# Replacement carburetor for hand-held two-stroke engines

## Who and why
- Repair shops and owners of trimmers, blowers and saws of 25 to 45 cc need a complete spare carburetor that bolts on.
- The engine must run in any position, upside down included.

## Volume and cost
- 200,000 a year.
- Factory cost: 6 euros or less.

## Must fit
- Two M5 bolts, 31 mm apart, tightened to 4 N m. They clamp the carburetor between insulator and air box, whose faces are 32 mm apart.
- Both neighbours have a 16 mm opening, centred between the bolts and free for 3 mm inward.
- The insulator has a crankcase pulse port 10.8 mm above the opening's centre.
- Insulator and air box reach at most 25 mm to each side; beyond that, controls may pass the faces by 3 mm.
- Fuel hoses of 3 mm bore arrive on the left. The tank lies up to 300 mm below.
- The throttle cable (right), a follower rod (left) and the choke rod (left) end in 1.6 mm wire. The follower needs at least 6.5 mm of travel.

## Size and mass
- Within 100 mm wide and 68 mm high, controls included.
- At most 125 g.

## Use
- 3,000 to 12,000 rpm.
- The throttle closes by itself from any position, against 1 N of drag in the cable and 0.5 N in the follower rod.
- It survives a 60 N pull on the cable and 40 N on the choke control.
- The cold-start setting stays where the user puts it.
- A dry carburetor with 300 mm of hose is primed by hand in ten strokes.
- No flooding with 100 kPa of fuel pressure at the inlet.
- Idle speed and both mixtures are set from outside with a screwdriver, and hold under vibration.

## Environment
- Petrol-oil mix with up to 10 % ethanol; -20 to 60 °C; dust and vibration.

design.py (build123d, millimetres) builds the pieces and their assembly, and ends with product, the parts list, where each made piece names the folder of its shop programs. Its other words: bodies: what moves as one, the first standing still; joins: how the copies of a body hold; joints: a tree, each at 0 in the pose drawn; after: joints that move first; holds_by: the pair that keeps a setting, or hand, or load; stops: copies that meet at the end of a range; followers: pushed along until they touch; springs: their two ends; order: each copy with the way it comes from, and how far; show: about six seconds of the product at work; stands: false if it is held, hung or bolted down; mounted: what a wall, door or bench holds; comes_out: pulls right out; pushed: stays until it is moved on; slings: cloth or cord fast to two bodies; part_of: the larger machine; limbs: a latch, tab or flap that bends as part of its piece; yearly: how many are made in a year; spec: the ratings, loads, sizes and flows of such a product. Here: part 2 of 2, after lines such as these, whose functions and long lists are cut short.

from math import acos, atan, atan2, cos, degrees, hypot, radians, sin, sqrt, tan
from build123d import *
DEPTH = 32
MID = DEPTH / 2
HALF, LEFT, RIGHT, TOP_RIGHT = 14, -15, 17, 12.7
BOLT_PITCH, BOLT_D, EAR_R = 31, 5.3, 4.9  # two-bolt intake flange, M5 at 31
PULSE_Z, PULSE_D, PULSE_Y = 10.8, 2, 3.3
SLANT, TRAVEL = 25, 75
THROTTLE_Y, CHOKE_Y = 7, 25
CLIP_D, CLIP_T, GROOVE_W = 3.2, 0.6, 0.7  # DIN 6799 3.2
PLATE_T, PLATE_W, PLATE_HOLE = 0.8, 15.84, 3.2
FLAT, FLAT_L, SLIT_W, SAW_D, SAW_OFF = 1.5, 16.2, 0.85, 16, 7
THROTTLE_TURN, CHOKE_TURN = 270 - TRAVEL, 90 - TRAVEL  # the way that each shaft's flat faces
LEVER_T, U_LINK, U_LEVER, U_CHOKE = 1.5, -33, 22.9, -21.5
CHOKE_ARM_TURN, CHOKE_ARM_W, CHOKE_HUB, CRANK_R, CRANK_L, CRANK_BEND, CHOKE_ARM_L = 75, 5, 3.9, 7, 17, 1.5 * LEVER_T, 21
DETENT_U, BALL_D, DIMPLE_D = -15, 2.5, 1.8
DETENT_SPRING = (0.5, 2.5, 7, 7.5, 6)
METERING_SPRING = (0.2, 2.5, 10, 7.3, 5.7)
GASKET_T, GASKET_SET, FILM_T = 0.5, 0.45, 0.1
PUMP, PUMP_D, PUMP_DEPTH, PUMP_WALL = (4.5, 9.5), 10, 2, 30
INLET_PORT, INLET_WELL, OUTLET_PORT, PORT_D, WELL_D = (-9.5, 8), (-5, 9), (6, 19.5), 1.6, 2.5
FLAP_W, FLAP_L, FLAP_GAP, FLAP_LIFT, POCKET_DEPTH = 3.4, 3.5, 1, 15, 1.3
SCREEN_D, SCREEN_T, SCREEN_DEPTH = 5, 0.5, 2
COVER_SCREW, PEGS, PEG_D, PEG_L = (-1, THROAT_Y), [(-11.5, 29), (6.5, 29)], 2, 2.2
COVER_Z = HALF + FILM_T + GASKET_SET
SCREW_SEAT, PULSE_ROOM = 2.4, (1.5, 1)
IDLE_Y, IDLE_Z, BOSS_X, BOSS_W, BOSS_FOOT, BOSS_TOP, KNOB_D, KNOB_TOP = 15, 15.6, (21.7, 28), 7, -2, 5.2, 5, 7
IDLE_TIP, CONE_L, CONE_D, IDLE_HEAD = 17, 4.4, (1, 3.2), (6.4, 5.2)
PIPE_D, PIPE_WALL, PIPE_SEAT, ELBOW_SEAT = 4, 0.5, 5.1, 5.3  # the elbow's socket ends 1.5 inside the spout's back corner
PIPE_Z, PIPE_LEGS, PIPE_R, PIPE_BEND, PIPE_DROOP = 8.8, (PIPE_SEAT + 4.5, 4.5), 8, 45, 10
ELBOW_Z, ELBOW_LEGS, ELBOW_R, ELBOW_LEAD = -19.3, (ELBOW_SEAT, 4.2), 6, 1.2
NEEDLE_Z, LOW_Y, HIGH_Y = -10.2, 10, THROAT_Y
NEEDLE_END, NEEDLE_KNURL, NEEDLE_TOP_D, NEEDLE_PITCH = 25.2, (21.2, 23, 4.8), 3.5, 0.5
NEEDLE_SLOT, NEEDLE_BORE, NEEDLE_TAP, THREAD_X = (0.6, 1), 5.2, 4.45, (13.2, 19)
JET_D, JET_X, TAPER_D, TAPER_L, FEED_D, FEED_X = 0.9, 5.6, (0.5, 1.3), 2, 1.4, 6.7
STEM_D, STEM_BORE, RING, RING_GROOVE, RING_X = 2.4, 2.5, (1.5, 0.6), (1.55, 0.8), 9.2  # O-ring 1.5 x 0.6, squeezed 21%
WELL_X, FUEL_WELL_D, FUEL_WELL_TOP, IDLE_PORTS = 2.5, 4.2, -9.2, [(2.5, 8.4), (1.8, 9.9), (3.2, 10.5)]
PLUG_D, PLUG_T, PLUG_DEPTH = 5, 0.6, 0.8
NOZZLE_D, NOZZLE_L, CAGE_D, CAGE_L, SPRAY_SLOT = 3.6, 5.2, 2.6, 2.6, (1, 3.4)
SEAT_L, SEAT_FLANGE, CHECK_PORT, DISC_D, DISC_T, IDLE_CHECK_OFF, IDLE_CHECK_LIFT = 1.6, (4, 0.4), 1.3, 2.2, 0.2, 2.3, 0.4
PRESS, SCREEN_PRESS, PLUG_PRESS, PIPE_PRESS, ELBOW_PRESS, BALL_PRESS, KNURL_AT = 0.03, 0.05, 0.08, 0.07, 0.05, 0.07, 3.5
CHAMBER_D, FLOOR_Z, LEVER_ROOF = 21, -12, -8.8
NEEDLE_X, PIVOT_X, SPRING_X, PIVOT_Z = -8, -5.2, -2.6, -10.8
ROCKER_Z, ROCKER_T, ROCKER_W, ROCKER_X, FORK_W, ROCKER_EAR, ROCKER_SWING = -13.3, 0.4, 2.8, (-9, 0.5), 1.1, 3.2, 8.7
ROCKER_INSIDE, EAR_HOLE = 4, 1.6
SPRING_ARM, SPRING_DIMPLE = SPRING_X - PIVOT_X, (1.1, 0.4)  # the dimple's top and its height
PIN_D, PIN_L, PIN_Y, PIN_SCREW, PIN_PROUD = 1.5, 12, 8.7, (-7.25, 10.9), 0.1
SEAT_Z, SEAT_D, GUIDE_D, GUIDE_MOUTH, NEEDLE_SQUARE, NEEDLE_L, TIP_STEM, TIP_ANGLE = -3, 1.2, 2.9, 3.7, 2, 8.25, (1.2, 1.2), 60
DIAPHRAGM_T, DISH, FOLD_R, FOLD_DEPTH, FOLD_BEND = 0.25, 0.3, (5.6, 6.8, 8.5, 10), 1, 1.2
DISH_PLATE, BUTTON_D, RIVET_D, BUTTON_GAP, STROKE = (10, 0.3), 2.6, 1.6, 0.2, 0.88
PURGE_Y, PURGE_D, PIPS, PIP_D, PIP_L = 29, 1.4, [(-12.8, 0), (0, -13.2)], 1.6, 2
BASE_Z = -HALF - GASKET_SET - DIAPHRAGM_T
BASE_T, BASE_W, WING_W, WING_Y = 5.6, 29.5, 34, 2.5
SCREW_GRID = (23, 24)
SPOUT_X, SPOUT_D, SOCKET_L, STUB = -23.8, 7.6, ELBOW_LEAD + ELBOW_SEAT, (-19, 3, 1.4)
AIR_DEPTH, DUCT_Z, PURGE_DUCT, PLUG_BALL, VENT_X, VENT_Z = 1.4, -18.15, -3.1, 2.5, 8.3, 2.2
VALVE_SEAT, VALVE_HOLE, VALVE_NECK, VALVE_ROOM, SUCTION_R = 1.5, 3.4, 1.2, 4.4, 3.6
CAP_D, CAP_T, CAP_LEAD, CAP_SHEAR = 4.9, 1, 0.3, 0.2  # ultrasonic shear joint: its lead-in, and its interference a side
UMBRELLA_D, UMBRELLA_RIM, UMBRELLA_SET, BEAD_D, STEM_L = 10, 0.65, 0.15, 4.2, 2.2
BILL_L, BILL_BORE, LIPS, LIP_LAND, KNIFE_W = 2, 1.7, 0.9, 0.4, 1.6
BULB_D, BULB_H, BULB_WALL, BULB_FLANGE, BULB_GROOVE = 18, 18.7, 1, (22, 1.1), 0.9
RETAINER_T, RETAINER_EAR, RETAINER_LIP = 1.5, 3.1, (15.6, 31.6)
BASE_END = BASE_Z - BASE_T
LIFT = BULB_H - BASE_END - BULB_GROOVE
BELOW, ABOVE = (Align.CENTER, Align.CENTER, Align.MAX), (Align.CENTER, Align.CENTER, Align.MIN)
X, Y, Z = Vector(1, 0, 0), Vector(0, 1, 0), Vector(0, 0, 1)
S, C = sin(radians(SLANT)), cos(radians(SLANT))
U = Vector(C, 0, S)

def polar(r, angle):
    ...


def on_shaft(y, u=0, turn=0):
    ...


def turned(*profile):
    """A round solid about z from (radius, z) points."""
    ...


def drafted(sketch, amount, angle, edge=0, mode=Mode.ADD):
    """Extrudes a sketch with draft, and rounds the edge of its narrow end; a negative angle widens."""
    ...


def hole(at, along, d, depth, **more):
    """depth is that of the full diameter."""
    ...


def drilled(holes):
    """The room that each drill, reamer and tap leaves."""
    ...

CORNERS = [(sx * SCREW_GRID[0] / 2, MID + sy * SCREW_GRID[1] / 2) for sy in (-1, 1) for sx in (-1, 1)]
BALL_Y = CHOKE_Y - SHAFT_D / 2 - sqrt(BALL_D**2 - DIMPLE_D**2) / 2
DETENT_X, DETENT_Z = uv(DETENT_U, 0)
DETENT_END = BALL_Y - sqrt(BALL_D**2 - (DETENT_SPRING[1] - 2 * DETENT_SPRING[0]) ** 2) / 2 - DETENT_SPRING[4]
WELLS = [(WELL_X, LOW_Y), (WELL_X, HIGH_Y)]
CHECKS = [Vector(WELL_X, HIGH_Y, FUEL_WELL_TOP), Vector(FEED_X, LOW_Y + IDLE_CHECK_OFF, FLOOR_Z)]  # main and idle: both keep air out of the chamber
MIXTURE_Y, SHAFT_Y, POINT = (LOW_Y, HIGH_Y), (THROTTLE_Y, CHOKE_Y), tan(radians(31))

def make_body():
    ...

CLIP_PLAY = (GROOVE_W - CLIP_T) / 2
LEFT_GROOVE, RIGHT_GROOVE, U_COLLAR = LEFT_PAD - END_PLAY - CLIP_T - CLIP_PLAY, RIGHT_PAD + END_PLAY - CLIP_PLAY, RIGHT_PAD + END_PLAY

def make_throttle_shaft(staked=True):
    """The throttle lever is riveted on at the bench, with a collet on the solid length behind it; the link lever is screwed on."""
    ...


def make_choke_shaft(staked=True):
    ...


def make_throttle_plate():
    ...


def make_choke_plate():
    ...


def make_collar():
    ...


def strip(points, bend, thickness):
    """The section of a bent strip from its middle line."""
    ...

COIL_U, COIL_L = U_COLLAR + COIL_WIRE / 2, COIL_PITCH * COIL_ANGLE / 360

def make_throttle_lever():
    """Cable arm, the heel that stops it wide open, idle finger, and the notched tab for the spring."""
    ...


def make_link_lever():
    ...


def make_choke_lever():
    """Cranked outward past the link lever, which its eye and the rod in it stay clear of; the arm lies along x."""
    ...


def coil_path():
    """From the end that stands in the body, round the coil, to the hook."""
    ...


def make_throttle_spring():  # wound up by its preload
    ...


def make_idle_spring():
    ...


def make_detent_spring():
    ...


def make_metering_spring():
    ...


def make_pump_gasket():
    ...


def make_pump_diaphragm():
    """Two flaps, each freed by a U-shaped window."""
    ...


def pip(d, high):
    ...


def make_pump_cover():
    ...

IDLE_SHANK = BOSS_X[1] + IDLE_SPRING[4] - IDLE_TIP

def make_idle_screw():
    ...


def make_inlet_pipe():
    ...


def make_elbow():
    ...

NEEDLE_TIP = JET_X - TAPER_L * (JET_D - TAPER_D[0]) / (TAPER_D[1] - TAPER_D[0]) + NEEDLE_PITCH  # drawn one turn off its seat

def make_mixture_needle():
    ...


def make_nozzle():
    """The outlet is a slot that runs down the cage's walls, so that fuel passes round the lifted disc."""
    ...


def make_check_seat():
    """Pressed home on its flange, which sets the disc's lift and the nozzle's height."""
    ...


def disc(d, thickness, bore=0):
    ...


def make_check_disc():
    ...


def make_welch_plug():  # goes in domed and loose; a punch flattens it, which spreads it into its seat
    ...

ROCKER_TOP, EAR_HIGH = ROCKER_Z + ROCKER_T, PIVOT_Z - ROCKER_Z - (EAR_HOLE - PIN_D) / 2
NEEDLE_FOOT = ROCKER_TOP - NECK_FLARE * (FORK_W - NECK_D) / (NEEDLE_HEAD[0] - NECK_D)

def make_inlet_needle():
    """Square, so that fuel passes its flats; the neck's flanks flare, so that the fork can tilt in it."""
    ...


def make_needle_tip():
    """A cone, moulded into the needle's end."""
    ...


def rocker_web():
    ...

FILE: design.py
def make_metering_lever():
    """A forked web with two ears for the pin and a dimple that seats the spring; the origin lies under the pin."""
    side, high, (top, rise) = (ROCKER_INSIDE + ROCKER_T) / 2, EAR_HIGH, SPRING_DIMPLE
    with BuildPart() as p:
        with BuildSketch(Plane.YZ):
            add(strip([(-side, high + 2), (-side, ROCKER_T / 2), (side, ROCKER_T / 2), (side, high + 2)], ROCKER_T, ROCKER_T))
        extrude(amount=ROCKER_EAR / 2, both=True)
        with BuildSketch(Plane.XZ):
            SlotCenterToCenter(2 * high, ROCKER_EAR, rotation=90)
            with Locations((0, high)):
                Circle(EAR_HOLE / 2, mode=Mode.SUBTRACT)
        extrude(amount=ROCKER_W, both=True, mode=Mode.INTERSECT)
        extrude(rocker_web(), ROCKER_T)
        for z, mode in ((ROCKER_T, Mode.ADD), (0, Mode.SUBTRACT)):
            with Locations((SPRING_ARM, 0, z)):
                Cone(top / 2 + rise, top / 2, rise, align=ABOVE, mode=mode)
    return p.part


def metering_sheet():
    with BuildSketch() as s:
        RectangleRounded(BASE_W, DEPTH, 0.5)
        with GridLocations(*SCREW_GRID, 2, 2):
            Circle(1.6, mode=Mode.SUBTRACT)
        with Locations((0, PURGE_Y - MID)):
            Circle(PURGE_D / 2 + 0.1, mode=Mode.SUBTRACT)
        with Locations(*PIPS):
            Circle(PIP_D / 2 + 0.05, mode=Mode.SUBTRACT)
    return s.sketch


def make_metering_gasket():
    with BuildPart() as p:
        extrude(metering_sheet(), GASKET_T)
        Hole(CHAMBER_D / 2)
    return p.part


def folded_sheet():
    """Flat rim, a slack fold toward the air side that keeps clear of the inlet needle, and a dished middle."""
    points = zip((0, *FOLD_R, DEPTH), (-DISH, -DISH, -FOLD_DEPTH, -FOLD_DEPTH, 0, 0))
    with BuildPart() as p:
        with BuildSketch(Plane.XZ):
            add(strip([(r, z + DIAPHRAGM_T / 2) for r, z in points], FOLD_BEND, DIAPHRAGM_T))
        revolve()
    return p.part


def make_metering_diaphragm():
    with BuildPart() as p:
        add(folded_sheet())
        extrude(metering_sheet(), 2 * FOLD_DEPTH, both=True, mode=Mode.INTERSECT)
        Cylinder(RIVET_D / 2, 4 * FOLD_DEPTH, mode=Mode.SUBTRACT)
    return p.part


def make_diaphragm_plate():
    return disc(*DISH_PLATE, RIVET_D + 0.1)


BUTTON_Z = BASE_Z - DISH + DIAPHRAGM_T + DISH_PLATE[1]
BUTTON_H, BUTTON_GRIP, BUTTON_TAIL = ROCKER_Z - BUTTON_GAP - BUTTON_Z, DIAPHRAGM_T + 2 * DISH_PLATE[1], (2.4, 0.4)


def button_profile(staked=True):
    r, tail = RIVET_D / 2, BUTTON_TAIL[0] / 2
    end = -BUTTON_GRIP - BUTTON_TAIL[1] * (1 if staked else (tail / r) ** 2)
    foot = [(tail, end), (tail, -BUTTON_GRIP), (r, -BUTTON_GRIP)] if staked else [(r, end)]
    return [(0, end), *foot, (r, 0), (BUTTON_D / 2, 0), (BUTTON_D / 2, BUTTON_H - 0.3), (0.5, BUTTON_H), (0, BUTTON_H)]


def make_button(staked=True):
    return turned(*button_profile(staked))


# ---- Primer. The base's origin is the middle of its face toward the body.
DUCT, SPOUT = DUCT_Z - BASE_Z, ELBOW_Z - BASE_Z
DUCT_X = SPOUT_X + SOCKET_L + ((PIPE_D - 0.2) / 2 - (DUCT - SPOUT)) * POINT  # the duct starts on the socket's coned floor
BASE_HOLES = [hole((SPOUT_X, 0, SPOUT), X, PIPE_D - 0.2, SOCKET_L, ream=PIPE_D - ELBOW_PRESS),  # the elbow's socket
              hole((DUCT_X, 0, DUCT), X, 1.5, -DUCT_X - VALVE_ROOM / 2 + 0.3),  # duckbill to elbow
              hole((0, MID, PURGE_DUCT), -Y, PURGE_D, MID - SUCTION_R),  # metering chamber to umbrella
              hole((WING_W / 2, 0, -VENT_Z), -X, 1.2, WING_W / 2 - VENT_X),  # vent of the air chamber
              hole((0, MID, PURGE_DUCT), -Y, PLUG_BALL - 0.2, PLUG_BALL - 0.3, ream=PLUG_BALL - BALL_PRESS)]  # seat of the ball that shuts the umbrella's duct


def spout_core():
    r = PIPE_D / 2 - 0.15
    return Location((SPOUT_X, 0, SPOUT), (0, 90, 0)) * turned((0, 0), (PIPE_D / 2 + 0.25, 0), (r, ELBOW_LEAD), (r - 0.1, SOCKET_L - 0.2), (0, SOCKET_L - 0.2))


def air_side_cores():
    """The diaphragm's air chamber, the pit that its vent enters, the valve's room, the purge port, and pockets that keep the wall even."""
    r, step, neck = CAP_D / 2, -AIR_DEPTH - CAP_LEAD, VALVE_NECK - BASE_T - VALVE_SEAT
    with BuildPart() as p:
        Cone(CHAMBER_D / 2 - 0.4, CHAMBER_D / 2, AIR_DEPTH, align=BELOW)
        fillet(p.edges().sort_by(Axis.Z)[0], 0.6)
        with Locations((VENT_X, 0)):
            Cone(1, 1.1, VENT_Z + 1, align=BELOW)
        add(turned((0, 0), (r + 0.05, 0), (r + 0.05, step), (r - CAP_SHEAR, step - CAP_SHEAR), (VALVE_ROOM / 2, neck), (0, neck)))
        with Locations((0, PURGE_Y - MID)):
            Cylinder(PURGE_D / 2, 0.5 - PURGE_DUCT, align=BELOW)
        with BuildSketch() as pockets:
            with GridLocations(26, 12.6, 2, 2):
                SlotOverall(5.4, 2.2, rotation=90)
            with GridLocations(11.4, 26.8, 2, 2):
                SlotOverall(5.4, 2.2)
        drafted(pockets.sketch, -3.4, 2, 0.6)
    return p.part

def base_moulding():
    ring, seat = BULB_D / 2 - BULB_WALL, -BASE_T - VALVE_SEAT
    with BuildPart() as p:
        with BuildSketch() as s:
            Rectangle(BASE_W, DEPTH)
            Rectangle(WING_W, DEPTH - 2 * WING_Y)
            fillet(s.vertices(), 1)
        extrude(amount=-BASE_T, taper=1)
        with Locations(Location((SPOUT_X, 0, SPOUT), (0, 90, 0))):  # spout for the elbow
            Cone(SPOUT_D / 2, SPOUT_D / 2 + 0.15, -SPOUT_X - BASE_W / 2 - 0.2, align=ABOVE)
        with Locations((STUB[0], 0, SPOUT - SPOUT_D / 2 + 0.5)):
            Cone(STUB[1] / 2 - 0.05, STUB[1] / 2, STUB[2] + 0.5, align=BELOW)
        with Locations(*PIPS):  # pips that carry diaphragm and gasket, and enter the body one way round only
            add(pip(PIP_D - 0.1, PIP_L))
        # bulb side: groove, centring ring, valve seat
        add(turned((ring, -BASE_T), (BULB_FLANGE[0] / 2 + 0.4, -BASE_T), (BULB_FLANGE[0] / 2 + 0.3, BULB_GROOVE - BASE_T), (ring, BULB_GROOVE - BASE_T)), mode=Mode.SUBTRACT)
        add(turned((ring - 1.5, -BASE_T), (ring - 1.3, -BASE_T - 2.5), (ring - 0.2, -BASE_T - 2.5), (ring, -BASE_T)))
        add(turned((0, -BASE_T), (0, seat), (UMBRELLA_D / 2 + 0.3, seat), (UMBRELLA_D / 2 + 0.5, -BASE_T)))
        with Locations((0, 0, seat)):
            Cylinder(VALVE_HOLE / 2, VALVE_NECK, align=ABOVE, mode=Mode.SUBTRACT)  # the neck that the valve's bead snaps behind
            with Locations((0, SUCTION_R)):
                Cone(0.65, 0.55, PURGE_DUCT + 0.3 - seat, align=ABOVE, mode=Mode.SUBTRACT)
        with GridLocations(*SCREW_GRID, 2, 2):
            Cone(1.75, 1.65, BASE_T, align=BELOW, mode=Mode.SUBTRACT)
        add([air_side_cores(), spout_core()], mode=Mode.SUBTRACT)
    return p.part


def make_primer_base(staked=True):
    with BuildPart() as p:
        add(base_moulding())
        add(list(drilled(BASE_HOLES)), mode=Mode.SUBTRACT)
        if staked:  # lip, hot-staked over the ball
            with Locations(Location((0, MID - 0.1, PURGE_DUCT), (90, 0, 0))):
                add(disc(PLUG_BALL + 0.2, 0.4, PLUG_BALL - 0.8))
    return p.part


def make_valve_cap():  # shuts the valve's room, flush with the air chamber's floor; its rim stands in the step that it melts
    return disc(CAP_D, CAP_T)


def bill(d, lips, start, end):
    """A round stem whose end is pinched flat."""
    with BuildPart() as p:
        with BuildSketch(Plane.XZ):
            Polygon((-d / 2, start), (d / 2, start), (d / 2, STEM_L), (lips / 2, end), (-lips / 2, end), (-d / 2, STEM_L), align=None)
        extrude(amount=d, both=True)
        Cylinder(d / 2 - 0.01, 4 * end, mode=Mode.INTERSECT)
    return p.part


def valve_core():
    """It stops short of the tip: the lips are moulded shut."""
    return bill(BILL_BORE, 0.25, -1.2, STEM_L + BILL_L - LIP_LAND)


def make_primer_valve(slit=True):
    """The umbrella, dished so that its rim presses on the base, lets fuel into the bulb; the duckbill lets it out."""
    stem, tip = VALVE_HOLE / 2 + 0.15, STEM_L + BILL_L
    with BuildPart() as p:
        add(turned((0, 0), (0, -1.2), (1.8, -1.2), (2.2, -0.85), (UMBRELLA_D / 2, -UMBRELLA_RIM), (UMBRELLA_D / 2, UMBRELLA_SET), (2.2, 0)))
        add(turned((0, 0), (stem, 0), (stem, VALVE_NECK), (BEAD_D / 2, VALVE_NECK), (BEAD_D / 2, VALVE_NECK + 0.3), (VALVE_HOLE / 2 - 0.05, STEM_L), (0, STEM_L)))
        add(bill(VALVE_HOLE - 0.2, LIPS, 0, tip))
        add(valve_core(), mode=Mode.SUBTRACT)
        if slit:  # a knife cut, which has no width and lies shut, drawn as a hair
            with Locations((0, 0, tip)):
                Box(0.002, KNIFE_W, BILL_L, mode=Mode.SUBTRACT)
    return p.part


def dome(wall=0):
    r, high = BULB_D / 2 - wall, BULB_H - wall
    with BuildPart() as p:
        with BuildSketch(Plane.XZ):
            with BuildLine():
                side = Line((r, 0), (r - 0.2, -BULB_H / 2))
                crown = TangentArc(side @ 1, (3 - wall / 4, -high), tangent=side % 1)
                Polyline(crown @ 1, (0, -high), (0, 0), side @ 0)
            make_face()
        revolve()
    return p.part


def make_bulb():
    with BuildPart() as p:
        add(dome())
        Cylinder(BULB_FLANGE[0] / 2, BULB_FLANGE[1], align=BELOW)
        add(dome(BULB_WALL), mode=Mode.SUBTRACT)
    return p.part


def make_retainer():
    with BuildPart() as p:
        with BuildSketch():
            RectangleRounded(SCREW_GRID[0] + 2 * RETAINER_EAR, SCREW_GRID[1] + 2 * RETAINER_EAR, RETAINER_EAR)
            RectangleRounded(*RETAINER_LIP, 0.5)
            Circle(BULB_D / 2 + 0.15, mode=Mode.SUBTRACT)
            with GridLocations(*SCREW_GRID, 2, 2):
                Circle(1.6, mode=Mode.SUBTRACT)
        extrude(amount=RETAINER_T)
    return p.part


# ---- Bought parts
def pan_screw(d, length):
    """ISO 7045, with its cross recess."""
    across, high = {2.5: (5, 2.1), 3: (5.6, 2.4), 4: (8, 3.1)}[d]
    with BuildPart() as p:
        Cylinder(across / 2, high, align=ABOVE)
        fillet(p.edges().sort_by(Axis.Z)[-1], high * 0.55)
        Cylinder(d / 2, length, align=BELOW)
        for plane in (Plane.XZ, Plane.YZ):
            with BuildSketch(plane):
                Polygon((-0.55 * d, high), (-0.15 * d, high * 0.3), (0.15 * d, high * 0.3), (0.55 * d, high), align=None)
            extrude(amount=d / 9, both=True, mode=Mode.SUBTRACT)
    return p.part


def e_clip():
    with BuildPart() as p:
        with BuildSketch():
            Circle(3.5)
            Circle(CLIP_D / 2, mode=Mode.SUBTRACT)
            Polygon((0, -1.3), (4, -1.6), (4, 1.6), (0, 1.3), align=None, mode=Mode.SUBTRACT)
        extrude(amount=CLIP_T)
    return p.part


def screen():  # wire mesh, drawn coarse
    with BuildPart() as p:
        Cylinder(SCREEN_D / 2, SCREEN_T, align=ABOVE)
        with GridLocations(1, 1, 3, 3):
            Box(0.8, 0.8, 2 * SCREEN_T, mode=Mode.SUBTRACT)
    return p.part


def spot(x, y, z):
    """A point of the body's frame, as the product stands."""
    return [x, y, z + LIFT]


def place(at, z_dir=Z, x_dir=None):
    return Plane(origin=spot(*at), z_dir=z_dir, x_dir=x_dir).location


def shaft_place(y, u=0, turn=0):
    return Pos(0, 0, LIFT) * on_shaft(y, u, turn)


THROTTLE, CHOKE = shaft_place(THROTTLE_Y, 0, THROTTLE_TURN), shaft_place(CHOKE_Y, 0, CHOKE_TURN)
ON_FLAT = Rot(0, 90, 0)

if __name__ == "__main__":
    clip, needle, plug, dish, base_screw = e_clip(), make_mixture_needle(), make_welch_plug(), make_diaphragm_plate(), pan_screw(3, 12)
    o_ring, check_seat, check_disc = Torus(sum(RING) / 2, RING[1] / 2), make_check_seat(), make_check_disc()
    assembly = Compound(children=[
        place((0, 0, 0)) * make_body(),  # Body-1
        THROTTLE * make_throttle_shaft(),  # Throttle shaft-1
        THROTTLE * Pos(-PLATE_T / 2, 0, 0) * ON_FLAT * make_throttle_plate(),  # Throttle plate-1
        THROTTLE * Pos(FLAT, 0, 0) * ON_FLAT * Rot(0, 0, 40) * pan_screw(3, 4),  # Throttle screw-1
        shaft_place(THROTTLE_Y, LEFT_GROOVE + CLIP_PLAY) * clip,  # E-clip-1
        shaft_place(THROTTLE_Y, U_COLLAR) * make_collar(),  # Collar-1
        shaft_place(THROTTLE_Y, COIL_U) * make_throttle_spring(),  # Throttle spring-1
        shaft_place(THROTTLE_Y, U_LEVER) * make_throttle_lever(),  # Throttle lever-1
        shaft_place(THROTTLE_Y, U_LINK - LEVER_T) * make_link_lever(),  # Link lever-1
        shaft_place(THROTTLE_Y, U_LINK - LEVER_T) * Rot(180, 0, 0) * pan_screw(2.5, 5),  # Link screw-1
        CHOKE * make_choke_shaft(),  # Choke shaft-1
        CHOKE * Pos(-PLATE_T / 2, 0, 0) * ON_FLAT * make_choke_plate(),  # Choke plate-1
        CHOKE * Pos(PLATE_T / 2, 0, 0) * ON_FLAT * pan_screw(3, 3),  # Choke screw-1
        shaft_place(CHOKE_Y, RIGHT_GROOVE + CLIP_PLAY) * clip,  # E-clip-2
        shaft_place(CHOKE_Y, LEFT_GROOVE + CLIP_PLAY) * clip,  # E-clip-3
        shaft_place(CHOKE_Y, U_CHOKE - LEVER_T, CHOKE_ARM_TURN) * make_choke_lever(),  # Choke lever-1
        place((DETENT_X, BALL_Y, DETENT_Z)) * Sphere(BALL_D / 2),  # Detent ball-1
        place((DETENT_X, DETENT_END, DETENT_Z), Y) * make_detent_spring(),  # Detent spring-1
        place((LEFT + PIPE_SEAT, INLET_PORT[1], PIPE_Z), -Z, -X) * Rot(PIPE_DROOP, 0, 0) * make_inlet_pipe(),  # Inlet pipe-1
        place((NEEDLE_X, MID, HALF - SCREEN_DEPTH / 2)) * screen(),  # Inlet screen-1
        place((0, 0, HALF)) * make_pump_diaphragm(),  # Pump diaphragm-1
        place((0, 0, COVER_Z - (GASKET_T + GASKET_SET) / 2)) * make_pump_gasket(),  # Pump gasket-1
        place((0, 0, COVER_Z)) * make_pump_cover(),  # Pump cover-1
        place((*COVER_SCREW, COVER_Z + SCREW_SEAT)) * pan_screw(4, 8),  # Cover screw-1
        place((IDLE_TIP, IDLE_Y, IDLE_Z), X, Z) * make_idle_screw(),  # Idle screw-1
        place((BOSS_X[1], IDLE_Y, IDLE_Z), X) * make_idle_spring(),  # Idle spring-1
        *[place((NEEDLE_TIP, y, NEEDLE_Z), X, Z) * needle for y in MIXTURE_Y],  # Mixture needle
        *[place((RING_X, y, NEEDLE_Z), X) * o_ring for y in MIXTURE_Y],  # O-ring
        place(CHECKS[0]) * make_nozzle(),  # Nozzle-1
        *[place(c) * check_seat for c in CHECKS],  # Check seat
        *[place(c + Z * SEAT_L) * check_disc for c in CHECKS],  # Check disc
        *[place((*w, FLOOR_Z + PLUG_DEPTH - PLUG_T)) * plug for w in WELLS],  # Welch plug
        place((NEEDLE_X, MID, NEEDLE_FOOT)) * make_inlet_needle(),  # Inlet needle-1
        place((NEEDLE_X, MID, NEEDLE_FOOT + NEEDLE_L)) * make_needle_tip(),  # Needle tip-1
        place((PIVOT_X, MID, ROCKER_Z)) * make_metering_lever(),  # Metering lever-1
        place((PIVOT_X, PIN_Y, PIVOT_Z), Y) * disc(PIN_D, PIN_L),  # Lever pin-1
        place((*PIN_SCREW, PIVOT_Z - PIN_D / 2), -Z) * pan_screw(2.5, 4),  # Pin screw-1
        place((SPRING_X, MID, ROCKER_TOP)) * make_metering_spring(),  # Metering spring-1
        place((0, MID, -HALF - (GASKET_T + GASKET_SET) / 2)) * make_metering_gasket(),  # Metering gasket-1
        place((0, MID, BASE_Z)) * make_metering_diaphragm(),  # Metering diaphragm-1
        *[place((0, MID, z)) * dish for z in (BASE_Z - DISH + DIAPHRAGM_T, BASE_Z - DISH - DISH_PLATE[1])],  # Diaphragm plate
        place((0, MID, BUTTON_Z)) * make_button(),  # Button-1
        place((0, MID, BASE_Z)) * make_primer_base(),  # Primer base-1
        place((0, MID, BASE_Z - AIR_DEPTH - CAP_T)) * make_valve_cap(),  # Valve cap-1
        place((0, DEPTH - PLUG_BALL / 2 - 0.2, BASE_Z + PURGE_DUCT)) * Sphere(PLUG_BALL / 2),  # Plug ball-1
        place((0, MID, BASE_END - VALVE_SEAT)) * make_primer_valve(),  # Primer valve-1
        place((SPOUT_X + SOCKET_L, MID, ELBOW_Z), -Y, -X) * make_elbow(),  # Elbow-1
        place((0, MID, BASE_END + BULB_GROOVE)) * make_bulb(),  # Bulb-1
        place((0, MID, BASE_END - RETAINER_T)) * make_retainer(),  # Retainer-1
        *[place((*c, BASE_END - RETAINER_T), -Z) * base_screw for c in CORNERS],  # Base screw
    ])


def made(name, material, finish, **more):
    return {name: {"folder": name.lower().replace(" ", "_"), "material": material, "finish": finish, **more}}


def put(copies, way, travel=25, **more):
    return {"put": [c if c[0] == "@" or c[-1].isdigit() else c + "-1" for c in copies.split(", ")], "from": list(way), "travel": travel, **more}


def across(angle):
    """The direction square to the shafts at that angle."""
    a, v = polar(1, angle)
    return [-v * S, a, v * C]


def m_thread(d, pitch, start, end, male):
    return {"male": male, "d": d, "pitch": pitch, "from": list(start), "to": list(end)}


MAIN_CHECK_LIFT, BACK_STROKE = CAGE_L - SEAT_L - DISC_T, AIR_DEPTH - DISH - DISH_PLATE[1] - BUTTON_TAIL[1]
STEEL, ZINC, NBR, BLACK = "steel DC01", "zinc steel", "rubber NBR", "black rubber"
product = {
    "name": "Diaphragm carburetor",
    "yearly": 200000,
    "part_of": "two-stroke engine",
    "stands": False,
    "mounted": ["Body-1"],
    "pieces": {
        **made("Body", "aluminium A380", "aluminium", threads=[m_thread(4, NEEDLE_PITCH, (RIGHT, y, NEEDLE_Z), (RIGHT - NEEDLE_TAP, y, NEEDLE_Z), False) for y in MIXTURE_Y]),
        **made("Throttle shaft", "steel C45", "nickel", set=True),
        **made("Throttle plate", "brass C260", "brass"),
        **made("Collar", "free-cutting steel 11SMnPb30", ZINC),
        **made("Throttle spring", "stainless spring steel 301", "stainless steel", flexible=True),
        **made("Throttle lever", STEEL, ZINC),  # case-hardened
        **made("Link lever", STEEL, ZINC),
        **made("Choke shaft", "steel C45", "nickel", set=True),
        **made("Choke plate", "brass C260", "brass"),
        **made("Choke lever", "steel C45", ZINC),  # hardened and tempered
        **made("Detent spring", "stainless steel 304", "stainless steel"),  # all three coil springs are of hard-drawn wire
        **made("Inlet pipe", "brass C260", "nickel"),
        **made("Pump diaphragm", "PET", "black plastic", flexible=True),
        **made("Pump gasket", "card", BLACK),  # both gaskets are of nitrile-bound fibre sheet
        **made("Pump cover", "aluminium A380", "aluminium", threads=[m_thread(4, 0.7, (BOSS_X[0], IDLE_Y, IDLE_Z - COVER_Z), (BOSS_X[1], IDLE_Y, IDLE_Z - COVER_Z), False)]),
        **made("Idle screw", "cold-heading steel C10C", "blackened steel", threads=[m_thread(4, 0.7, (0, 0, CONE_L), (0, 0, IDLE_SHANK - 1), True)]),
        **made("Idle spring", "stainless steel 304", "stainless steel"),
        **made("Mixture needle", "free-cutting steel 11SMnPb30", "blackened steel", threads=[m_thread(4, NEEDLE_PITCH, *[(0, 0, x - NEEDLE_TIP) for x in THREAD_X], True)]),
        **made("Nozzle", "brass C360", "brass"),
        **made("Check seat", "brass C360", "brass"),
        **made("Check disc", "PET", "black plastic"),
        **made("Welch plug", "aluminium 5052-H32", "aluminium", set=True),
        **made("Inlet needle", "brass C360", "brass"),
        **made("Needle tip", "rubber FKM", BLACK),
        **made("Metering lever", "stainless steel 304", "stainless steel"),
        **made("Metering spring", "stainless steel 304", "stainless steel"),
        **made("Metering gasket", "card", BLACK),
        **made("Metering diaphragm", "fabric", BLACK),  # silk, coated with nitrile
        **made("Diaphragm plate", "aluminium 5052-H32", "aluminium"),
        **made("Button", "aluminium 5052-H32", "aluminium", set=True),
        **made("Primer base", "PA6-GF30", "black plastic", set=True),
        **made("Valve cap", "PA6-GF30", "black plastic"),
        **made("Primer valve", NBR, BLACK),
        **made("Elbow", "brass C260", "brass"),
        **made("Bulb", "TPU", "clear"),
        **made("Retainer", STEEL, ZINC),
        "Throttle screw": {"bought": "ISO7045 M3x4", "finish": "brass"},
        "Choke screw": {"bought": "ISO7045 M3x3", "finish": "brass"},
        # These four are bought with a locking patch on the thread
        "Link screw": {"bought": "ISO7045 M2.5x5"},
        "Cover screw": {"bought": "ISO7045 M4x8"},
        "Pin screw": {"bought": "ISO7045 M2.5x4", "finish": "stainless steel"},
        "Base screw": {"bought": "ISO7045 M3x12"},
        "E-clip": {"bought": "DIN6799 3.2", "finish": "blackened steel"},

        "Detent ball": {"bought": "BALL 2.5"},
        "Plug ball": {"bought": "BALL 2.5"},
        "Lever pin": {"bought": "ISO2338 1.5x12"},
        "O-ring": {"bought": "ORING 1.5x0.6", "material": "rubber FKM"},
        "Inlet screen": {"bought": "filter mesh disc 5 x 0.5", "material": "stainless steel 304", "finish": "stainless steel", "grams": 0.03},
    },
    "bodies": {
        "frame": ["Body-1"],
        "throttle": ["Throttle shaft-1", "Throttle plate-1", "Throttle screw-1", "E-clip-1", "Collar-1", "Throttle lever-1", "Link lever-1", "Link screw-1"],
        "choke": ["Choke shaft-1", "Choke plate-1", "Choke screw-1", "E-clip-2", "E-clip-3", "Choke lever-1"],
        "ball": ["Detent ball-1"],
        "idle screw": ["Idle screw-1"],
        "low needle": ["Mixture needle-1", "O-ring-1"],
        "high needle": ["Mixture needle-2", "O-ring-2"],
        "main disc": ["Check disc-1"],
        "idle disc": ["Check disc-2"],
        "button": ["Button-1", "Diaphragm plate-1", "Diaphragm plate-2"],
        "rocker": ["Metering lever-1"],
        "inlet needle": ["Inlet needle-1", "Needle tip-1"],
    },
    "joins": [
        ["Throttle shaft-1", "Throttle lever-1", "stake"], ["Choke shaft-1", "Choke lever-1", "stake"],
        ["Throttle shaft-1", "Throttle plate-1", "clamp"],
        ["Throttle screw-1", "Throttle shaft-1", "glue"], ["Choke screw-1", "Choke shaft-1", "glue"],  # thread locker
        ["Button-1", "Diaphragm plate-2", "stake"],
        ["Button-1", "Metering diaphragm-1", "stake"],  # the rivet squeezes it between the two plates
        ["Needle tip-1", "Inlet needle-1", "overmould"],
        ["Inlet pipe-1", "Body-1", "press"], ["Elbow-1", "Primer base-1", "press"],  # both knurled
        ["Nozzle-1", "Body-1", "press"], ["Check seat-1", "Nozzle-1", "press"], ["Check seat-2", "Body-1", "press"],
        ["Welch plug-1", "Body-1", "press"], ["Welch plug-2", "Body-1", "press"], ["Inlet screen-1", "Body-1", "press"],
        ["Primer base-1", "Plug ball-1", "stake"], ["Primer valve-1", "Primer base-1", "snap"],
        ["Valve cap-1", "Primer base-1", "weld"],  # ultrasonic
    ],
    "joints": [
        # 0 is idle; with the idle screw backed out the plate shuts about 3 degrees further, on the bore
        {"name": "throttle", "type": "hinge", "on": "frame", "moves": "throttle", "at": spot(0, THROTTLE_Y, 0), "axis": U, "range": [0, TRAVEL]},
        {"name": "choke", "type": "hinge", "on": "frame", "moves": "choke", "at": spot(0, CHOKE_Y, 0), "axis": U, "range": [0, TRAVEL], "holds_by": ["Detent ball-1", "Choke shaft-1"]},
        {"name": "detent", "type": "slide", "on": "frame", "moves": "ball", "at": spot(DETENT_X, BALL_Y, DETENT_Z), "axis": -Y, "range": [0, 0.5]},
        {"name": "idle", "type": "screw", "on": "frame", "moves": "idle screw", "at": spot(IDLE_TIP, IDLE_Y, IDLE_Z), "axis": -X, "pitch": 0.7, "range": [-3600, 900],
         "after": {"throttle": 15}, "comes_out": True, "holds_by": ["Idle spring-1", "Idle screw-1"]},
        *[{"name": name, "type": "screw", "on": "frame", "moves": name + " needle", "at": spot(RIGHT, y, NEEDLE_Z), "axis": X, "pitch": NEEDLE_PITCH, "range": [-360, 2880],
           "comes_out": True, "holds_by": [f"O-ring-{k}", "Body-1"]} for k, name, y in ((1, "low", LOW_Y), (2, "high", HIGH_Y))],
        *[{"name": name + " check", "type": "slide", "on": "frame", "moves": name + " disc", "at": spot(*at), "axis": Z, "range": [0, lift], "holds_by": "load"}
          for name, at, lift in zip(("main", "idle"), CHECKS, (MAIN_CHECK_LIFT, IDLE_CHECK_LIFT))],
        {"name": "diaphragm", "type": "slide", "on": "frame", "moves": "button", "at": spot(0, MID, BUTTON_Z), "axis": Z, "range": [-BACK_STROKE, STROKE], "holds_by": "load"},
        {"name": "rocker", "type": "hinge", "on": "frame", "moves": "rocker", "at": spot(PIVOT_X, MID, PIVOT_Z), "axis": -Y, "range": [0, ROCKER_SWING]},
        # The rubber tip seats at 0 and the fork lifts it 0.4; the range has 0.05 more each way for the fork's play
        {"name": "inlet", "type": "slide", "on": "frame", "moves": "inlet needle", "at": spot(NEEDLE_X, MID, SEAT_Z), "axis": -Z, "range": [-0.05, 0.45]},
    ],
    "stops": [
        {"joint": "throttle", "at": 0, "between": ["Throttle lever-1", "Idle screw-1"]},
        {"joint": "throttle", "at": TRAVEL, "between": ["Throttle lever-1", "Pump cover-1"]},
        {"joint": "choke", "at": 0, "between": ["Choke plate-1", "Body-1"]},
        {"joint": "choke", "at": TRAVEL, "between": ["Choke lever-1", "Body-1"]},
        {"joint": "low", "at": -360, "between": ["Mixture needle-1", "Body-1"]},
        {"joint": "high", "at": -360, "between": ["Mixture needle-2", "Body-1"]},
        {"joint": "rocker", "at": ROCKER_SWING, "between": ["Metering lever-1", "Body-1"]},
        {"joint": "diaphragm", "at": -BACK_STROKE, "between": ["Button-1", "Valve cap-1"]},
        {"joint": "main check", "at": 0, "between": ["Check disc-1", "Check seat-1"]},
        {"joint": "main check", "at": MAIN_CHECK_LIFT, "between": ["Check disc-1", "Nozzle-1"]},
        {"joint": "idle check", "at": 0, "between": ["Check disc-2", "Check seat-2"]},
        {"joint": "idle check", "at": IDLE_CHECK_LIFT, "between": ["Check disc-2", "Body-1"]},
    ],
    "followers": [
        {"joint": "detent", "between": ["Detent ball-1", "Choke shaft-1"], "toward": -1},
        {"joint": "rocker", "between": ["Metering lever-1", "Button-1"], "toward": -1},
        {"joint": "inlet", "between": ["Inlet needle-1", "Metering lever-1"], "pushed": True},  # the fork carries it both ways; the lever is bent to set its height
    ],
    # The bulb, the primer valve's umbrella and lips, and the middle of the pump diaphragm flex too, and have no joints
    "limbs": [{"name": name, "of": "Pump diaphragm-1", "at": spot(x, ends[0], HALF + FILM_T / 2), "axis": X * way, "range": [0, FLAP_LIFT],
               "box": [[x - FLAP_W / 2 - 0.2, min(ends), -1], [x + FLAP_W / 2 + 0.2, max(ends), 1]]}
              for name, (x, y), way in (("inlet flap", INLET_PORT, 1), ("outlet flap", OUTLET_PORT, -1))
              for ends in [(y - way * (FLAP_L - FLAP_GAP / 2), y + way * (FLAP_W / 2 + 0.2))]],
    "slings": [["Metering diaphragm-1", "frame", "button"]],  # a rubber membrane, clamped all round
    "springs": [
        {"copy": "Throttle spring-1", "from": ["frame", (shaft_place(THROTTLE_Y, COIL_U) * Pos(coil_path()[0] @ 0)).position],
         "to": ["throttle", (shaft_place(THROTTLE_Y, COIL_U) * Pos(coil_path()[-1] @ 1)).position]},
        {"copy": "Detent spring-1", "from": ["frame", spot(DETENT_X, DETENT_END, DETENT_Z)], "to": ["ball", spot(DETENT_X, DETENT_END + DETENT_SPRING[4], DETENT_Z)]},
        {"copy": "Idle spring-1", "from": ["frame", spot(BOSS_X[1], IDLE_Y, IDLE_Z)], "to": ["idle screw", spot(IDLE_TIP + IDLE_SHANK, IDLE_Y, IDLE_Z)]},
        {"copy": "Metering spring-1", "from": ["frame", spot(SPRING_X, MID, ROCKER_TOP + METERING_SPRING[4])], "to": ["rocker", spot(SPRING_X, MID, ROCKER_TOP)]},
    ],
    "order": [
        {"put": ["Body-1"]},
        {"group": "nozzle", "steps": [{"put": ["Nozzle-1"]}, put("Check disc", -Z), put("Check seat", -Z)]},
        put("@nozzle", -Z), put("Check disc-2", -Z), put("Check seat-2", -Z), put("Welch plug-1, Welch plug-2", -Z), put("Inlet pipe", -X),
        {"group": "throttle", "steps": [{"put": ["Throttle shaft-1"]}, put("Throttle lever", U), put("Collar", -U, 65), put("Throttle spring", -U, 65)]},
        put("@throttle", U, 70), put("E-clip-1", -Y), put("Link lever", -U), put("Link screw", -U),
        # The shaft is turned wide open, takes the plate through its slit, and turns shut with it
        put("Throttle plate", -Y, turn={"at": spot(0, THROTTLE_Y, 0), "axis": U, "angle": TRAVEL}), put("Throttle screw", across(THROTTLE_TURN)),
        put("Detent spring", Y), put("Detent ball", Y),
        {"group": "choke", "steps": [{"put": ["Choke shaft-1"]}, put("Choke lever", -U), put("E-clip-3", -Y)]},
        put("@choke", -U, 60, aside={"Detent ball-1": [0, -0.5, 0]}),
        {"put": ["E-clip-2"], "path": [[0, -7, 0], [20, 0, 0]]}, put("Choke plate", Y), put("Choke screw", across(CHOKE_TURN)),
        put("Inlet screen", Z), put("Pump diaphragm", Z), put("Pump gasket", Z), put("Pump cover", Z), put("Cover screw", Z),
        put("Idle spring", X), put("Idle screw", X, 30),
        put("Metering spring", -Z),
        # The tip is moulded onto the needle, not put on
        {"group": "valve", "steps": [{"put": ["Inlet needle-1"]}, put("Needle tip", Z), put("Metering lever", X), put("Lever pin", Y)]},
        put("@valve", -Z), put("Pin screw", -Z),
        {"group": "diaphragm", "steps": [{"put": ["Button-1"]}, put("Diaphragm plate-1", -Z), put("Metering diaphragm", -Z), put("Diaphragm plate-2", -Z)]},
        {"group": "primer", "steps": [{"put": ["Primer base-1"]}, put("Valve cap", Z), put("Plug ball", Y), put("Primer valve", -Z), put("Elbow", -X), put("@diaphragm", Z), put("Metering gasket", Z)]},
        put("@primer", -Z), put("Bulb", -Z), put("Retainer", -Z), put("Base screw-1, Base screw-2, Base screw-3, Base screw-4", -Z),
        *[{"group": f"needle {k}", "steps": [{"put": [f"Mixture needle-{k}"]}, put(f"O-ring-{k}", -X)]} for k in (1, 2)],
        put("@needle 1", X), put("@needle 2", X),
    ],
    "show": [
        {"move": {"diaphragm": STROKE, "idle check": IDLE_CHECK_LIFT}, "seconds": 0.5},
        {"move": {"choke": TRAVEL}, "seconds": 1.2},
        {"move": {"throttle": TRAVEL, "main check": MAIN_CHECK_LIFT}, "seconds": 1.3},
        {"move": {"high": 180}, "seconds": 0.8},
        {"move": {"throttle": 0, "main check": 0, "idle check": 0, "diaphragm": 0}, "seconds": 1},
        {"move": {"choke": 0, "high": 0}, "seconds": 1.2},
    ],
    "spec": {
        "size": [86, DEPTH, 60],
        "grams": 110,
        "mates": [["Body-1", f"holes {BOLT_PITCH}"]],
        "loads": [{"joint": "throttle", "newtons": 60}, {"joint": "choke", "newtons": 40}],
        "flows": [
            {"of": "air", "in": spot(-2, DEPTH - 0.5, 5), "out": spot(-2, 0.5, 5), "open": {"throttle": TRAVEL, "choke": TRAVEL}, "bore": 4},  # beside the shafts; never shut, as idle air passes the plate
            {"of": "petrol", "bar": 0.5, "in": spot(LEFT - 3, INLET_PORT[1], PIPE_Z), "out": spot(WELL_X, HIGH_Y, FUEL_WELL_TOP + NOZZLE_L - 0.3),
             "open": {"inlet flap": FLAP_LIFT, "outlet flap": FLAP_LIFT, "diaphragm": STROKE, "rocker": ROCKER_SWING, "inlet": 0.4, "high": 720, "main check": MAIN_CHECK_LIFT},
             "shut": {"inlet flap": FLAP_LIFT, "outlet flap": FLAP_LIFT, "diaphragm": 0, "high": 720, "main check": MAIN_CHECK_LIFT}},
            {"of": "petrol", "in": spot(FEED_X - 2, PURGE_Y - 7, FLOOR_Z - 1), "out": spot(*IDLE_PORTS[0], FUEL_WELL_TOP + 1),
             "open": {"low": 720, "idle check": IDLE_CHECK_LIFT}, "shut": {"low": 720, "idle check": 0}},  # idle circuit
            {"of": "air", "in": spot(0, 0.5, PULSE_Z), "out": spot(*PUMP, COVER_Z + PULSE_ROOM[0] / 2), "open": {}},  # crankcase pulse
        ],
    },
}
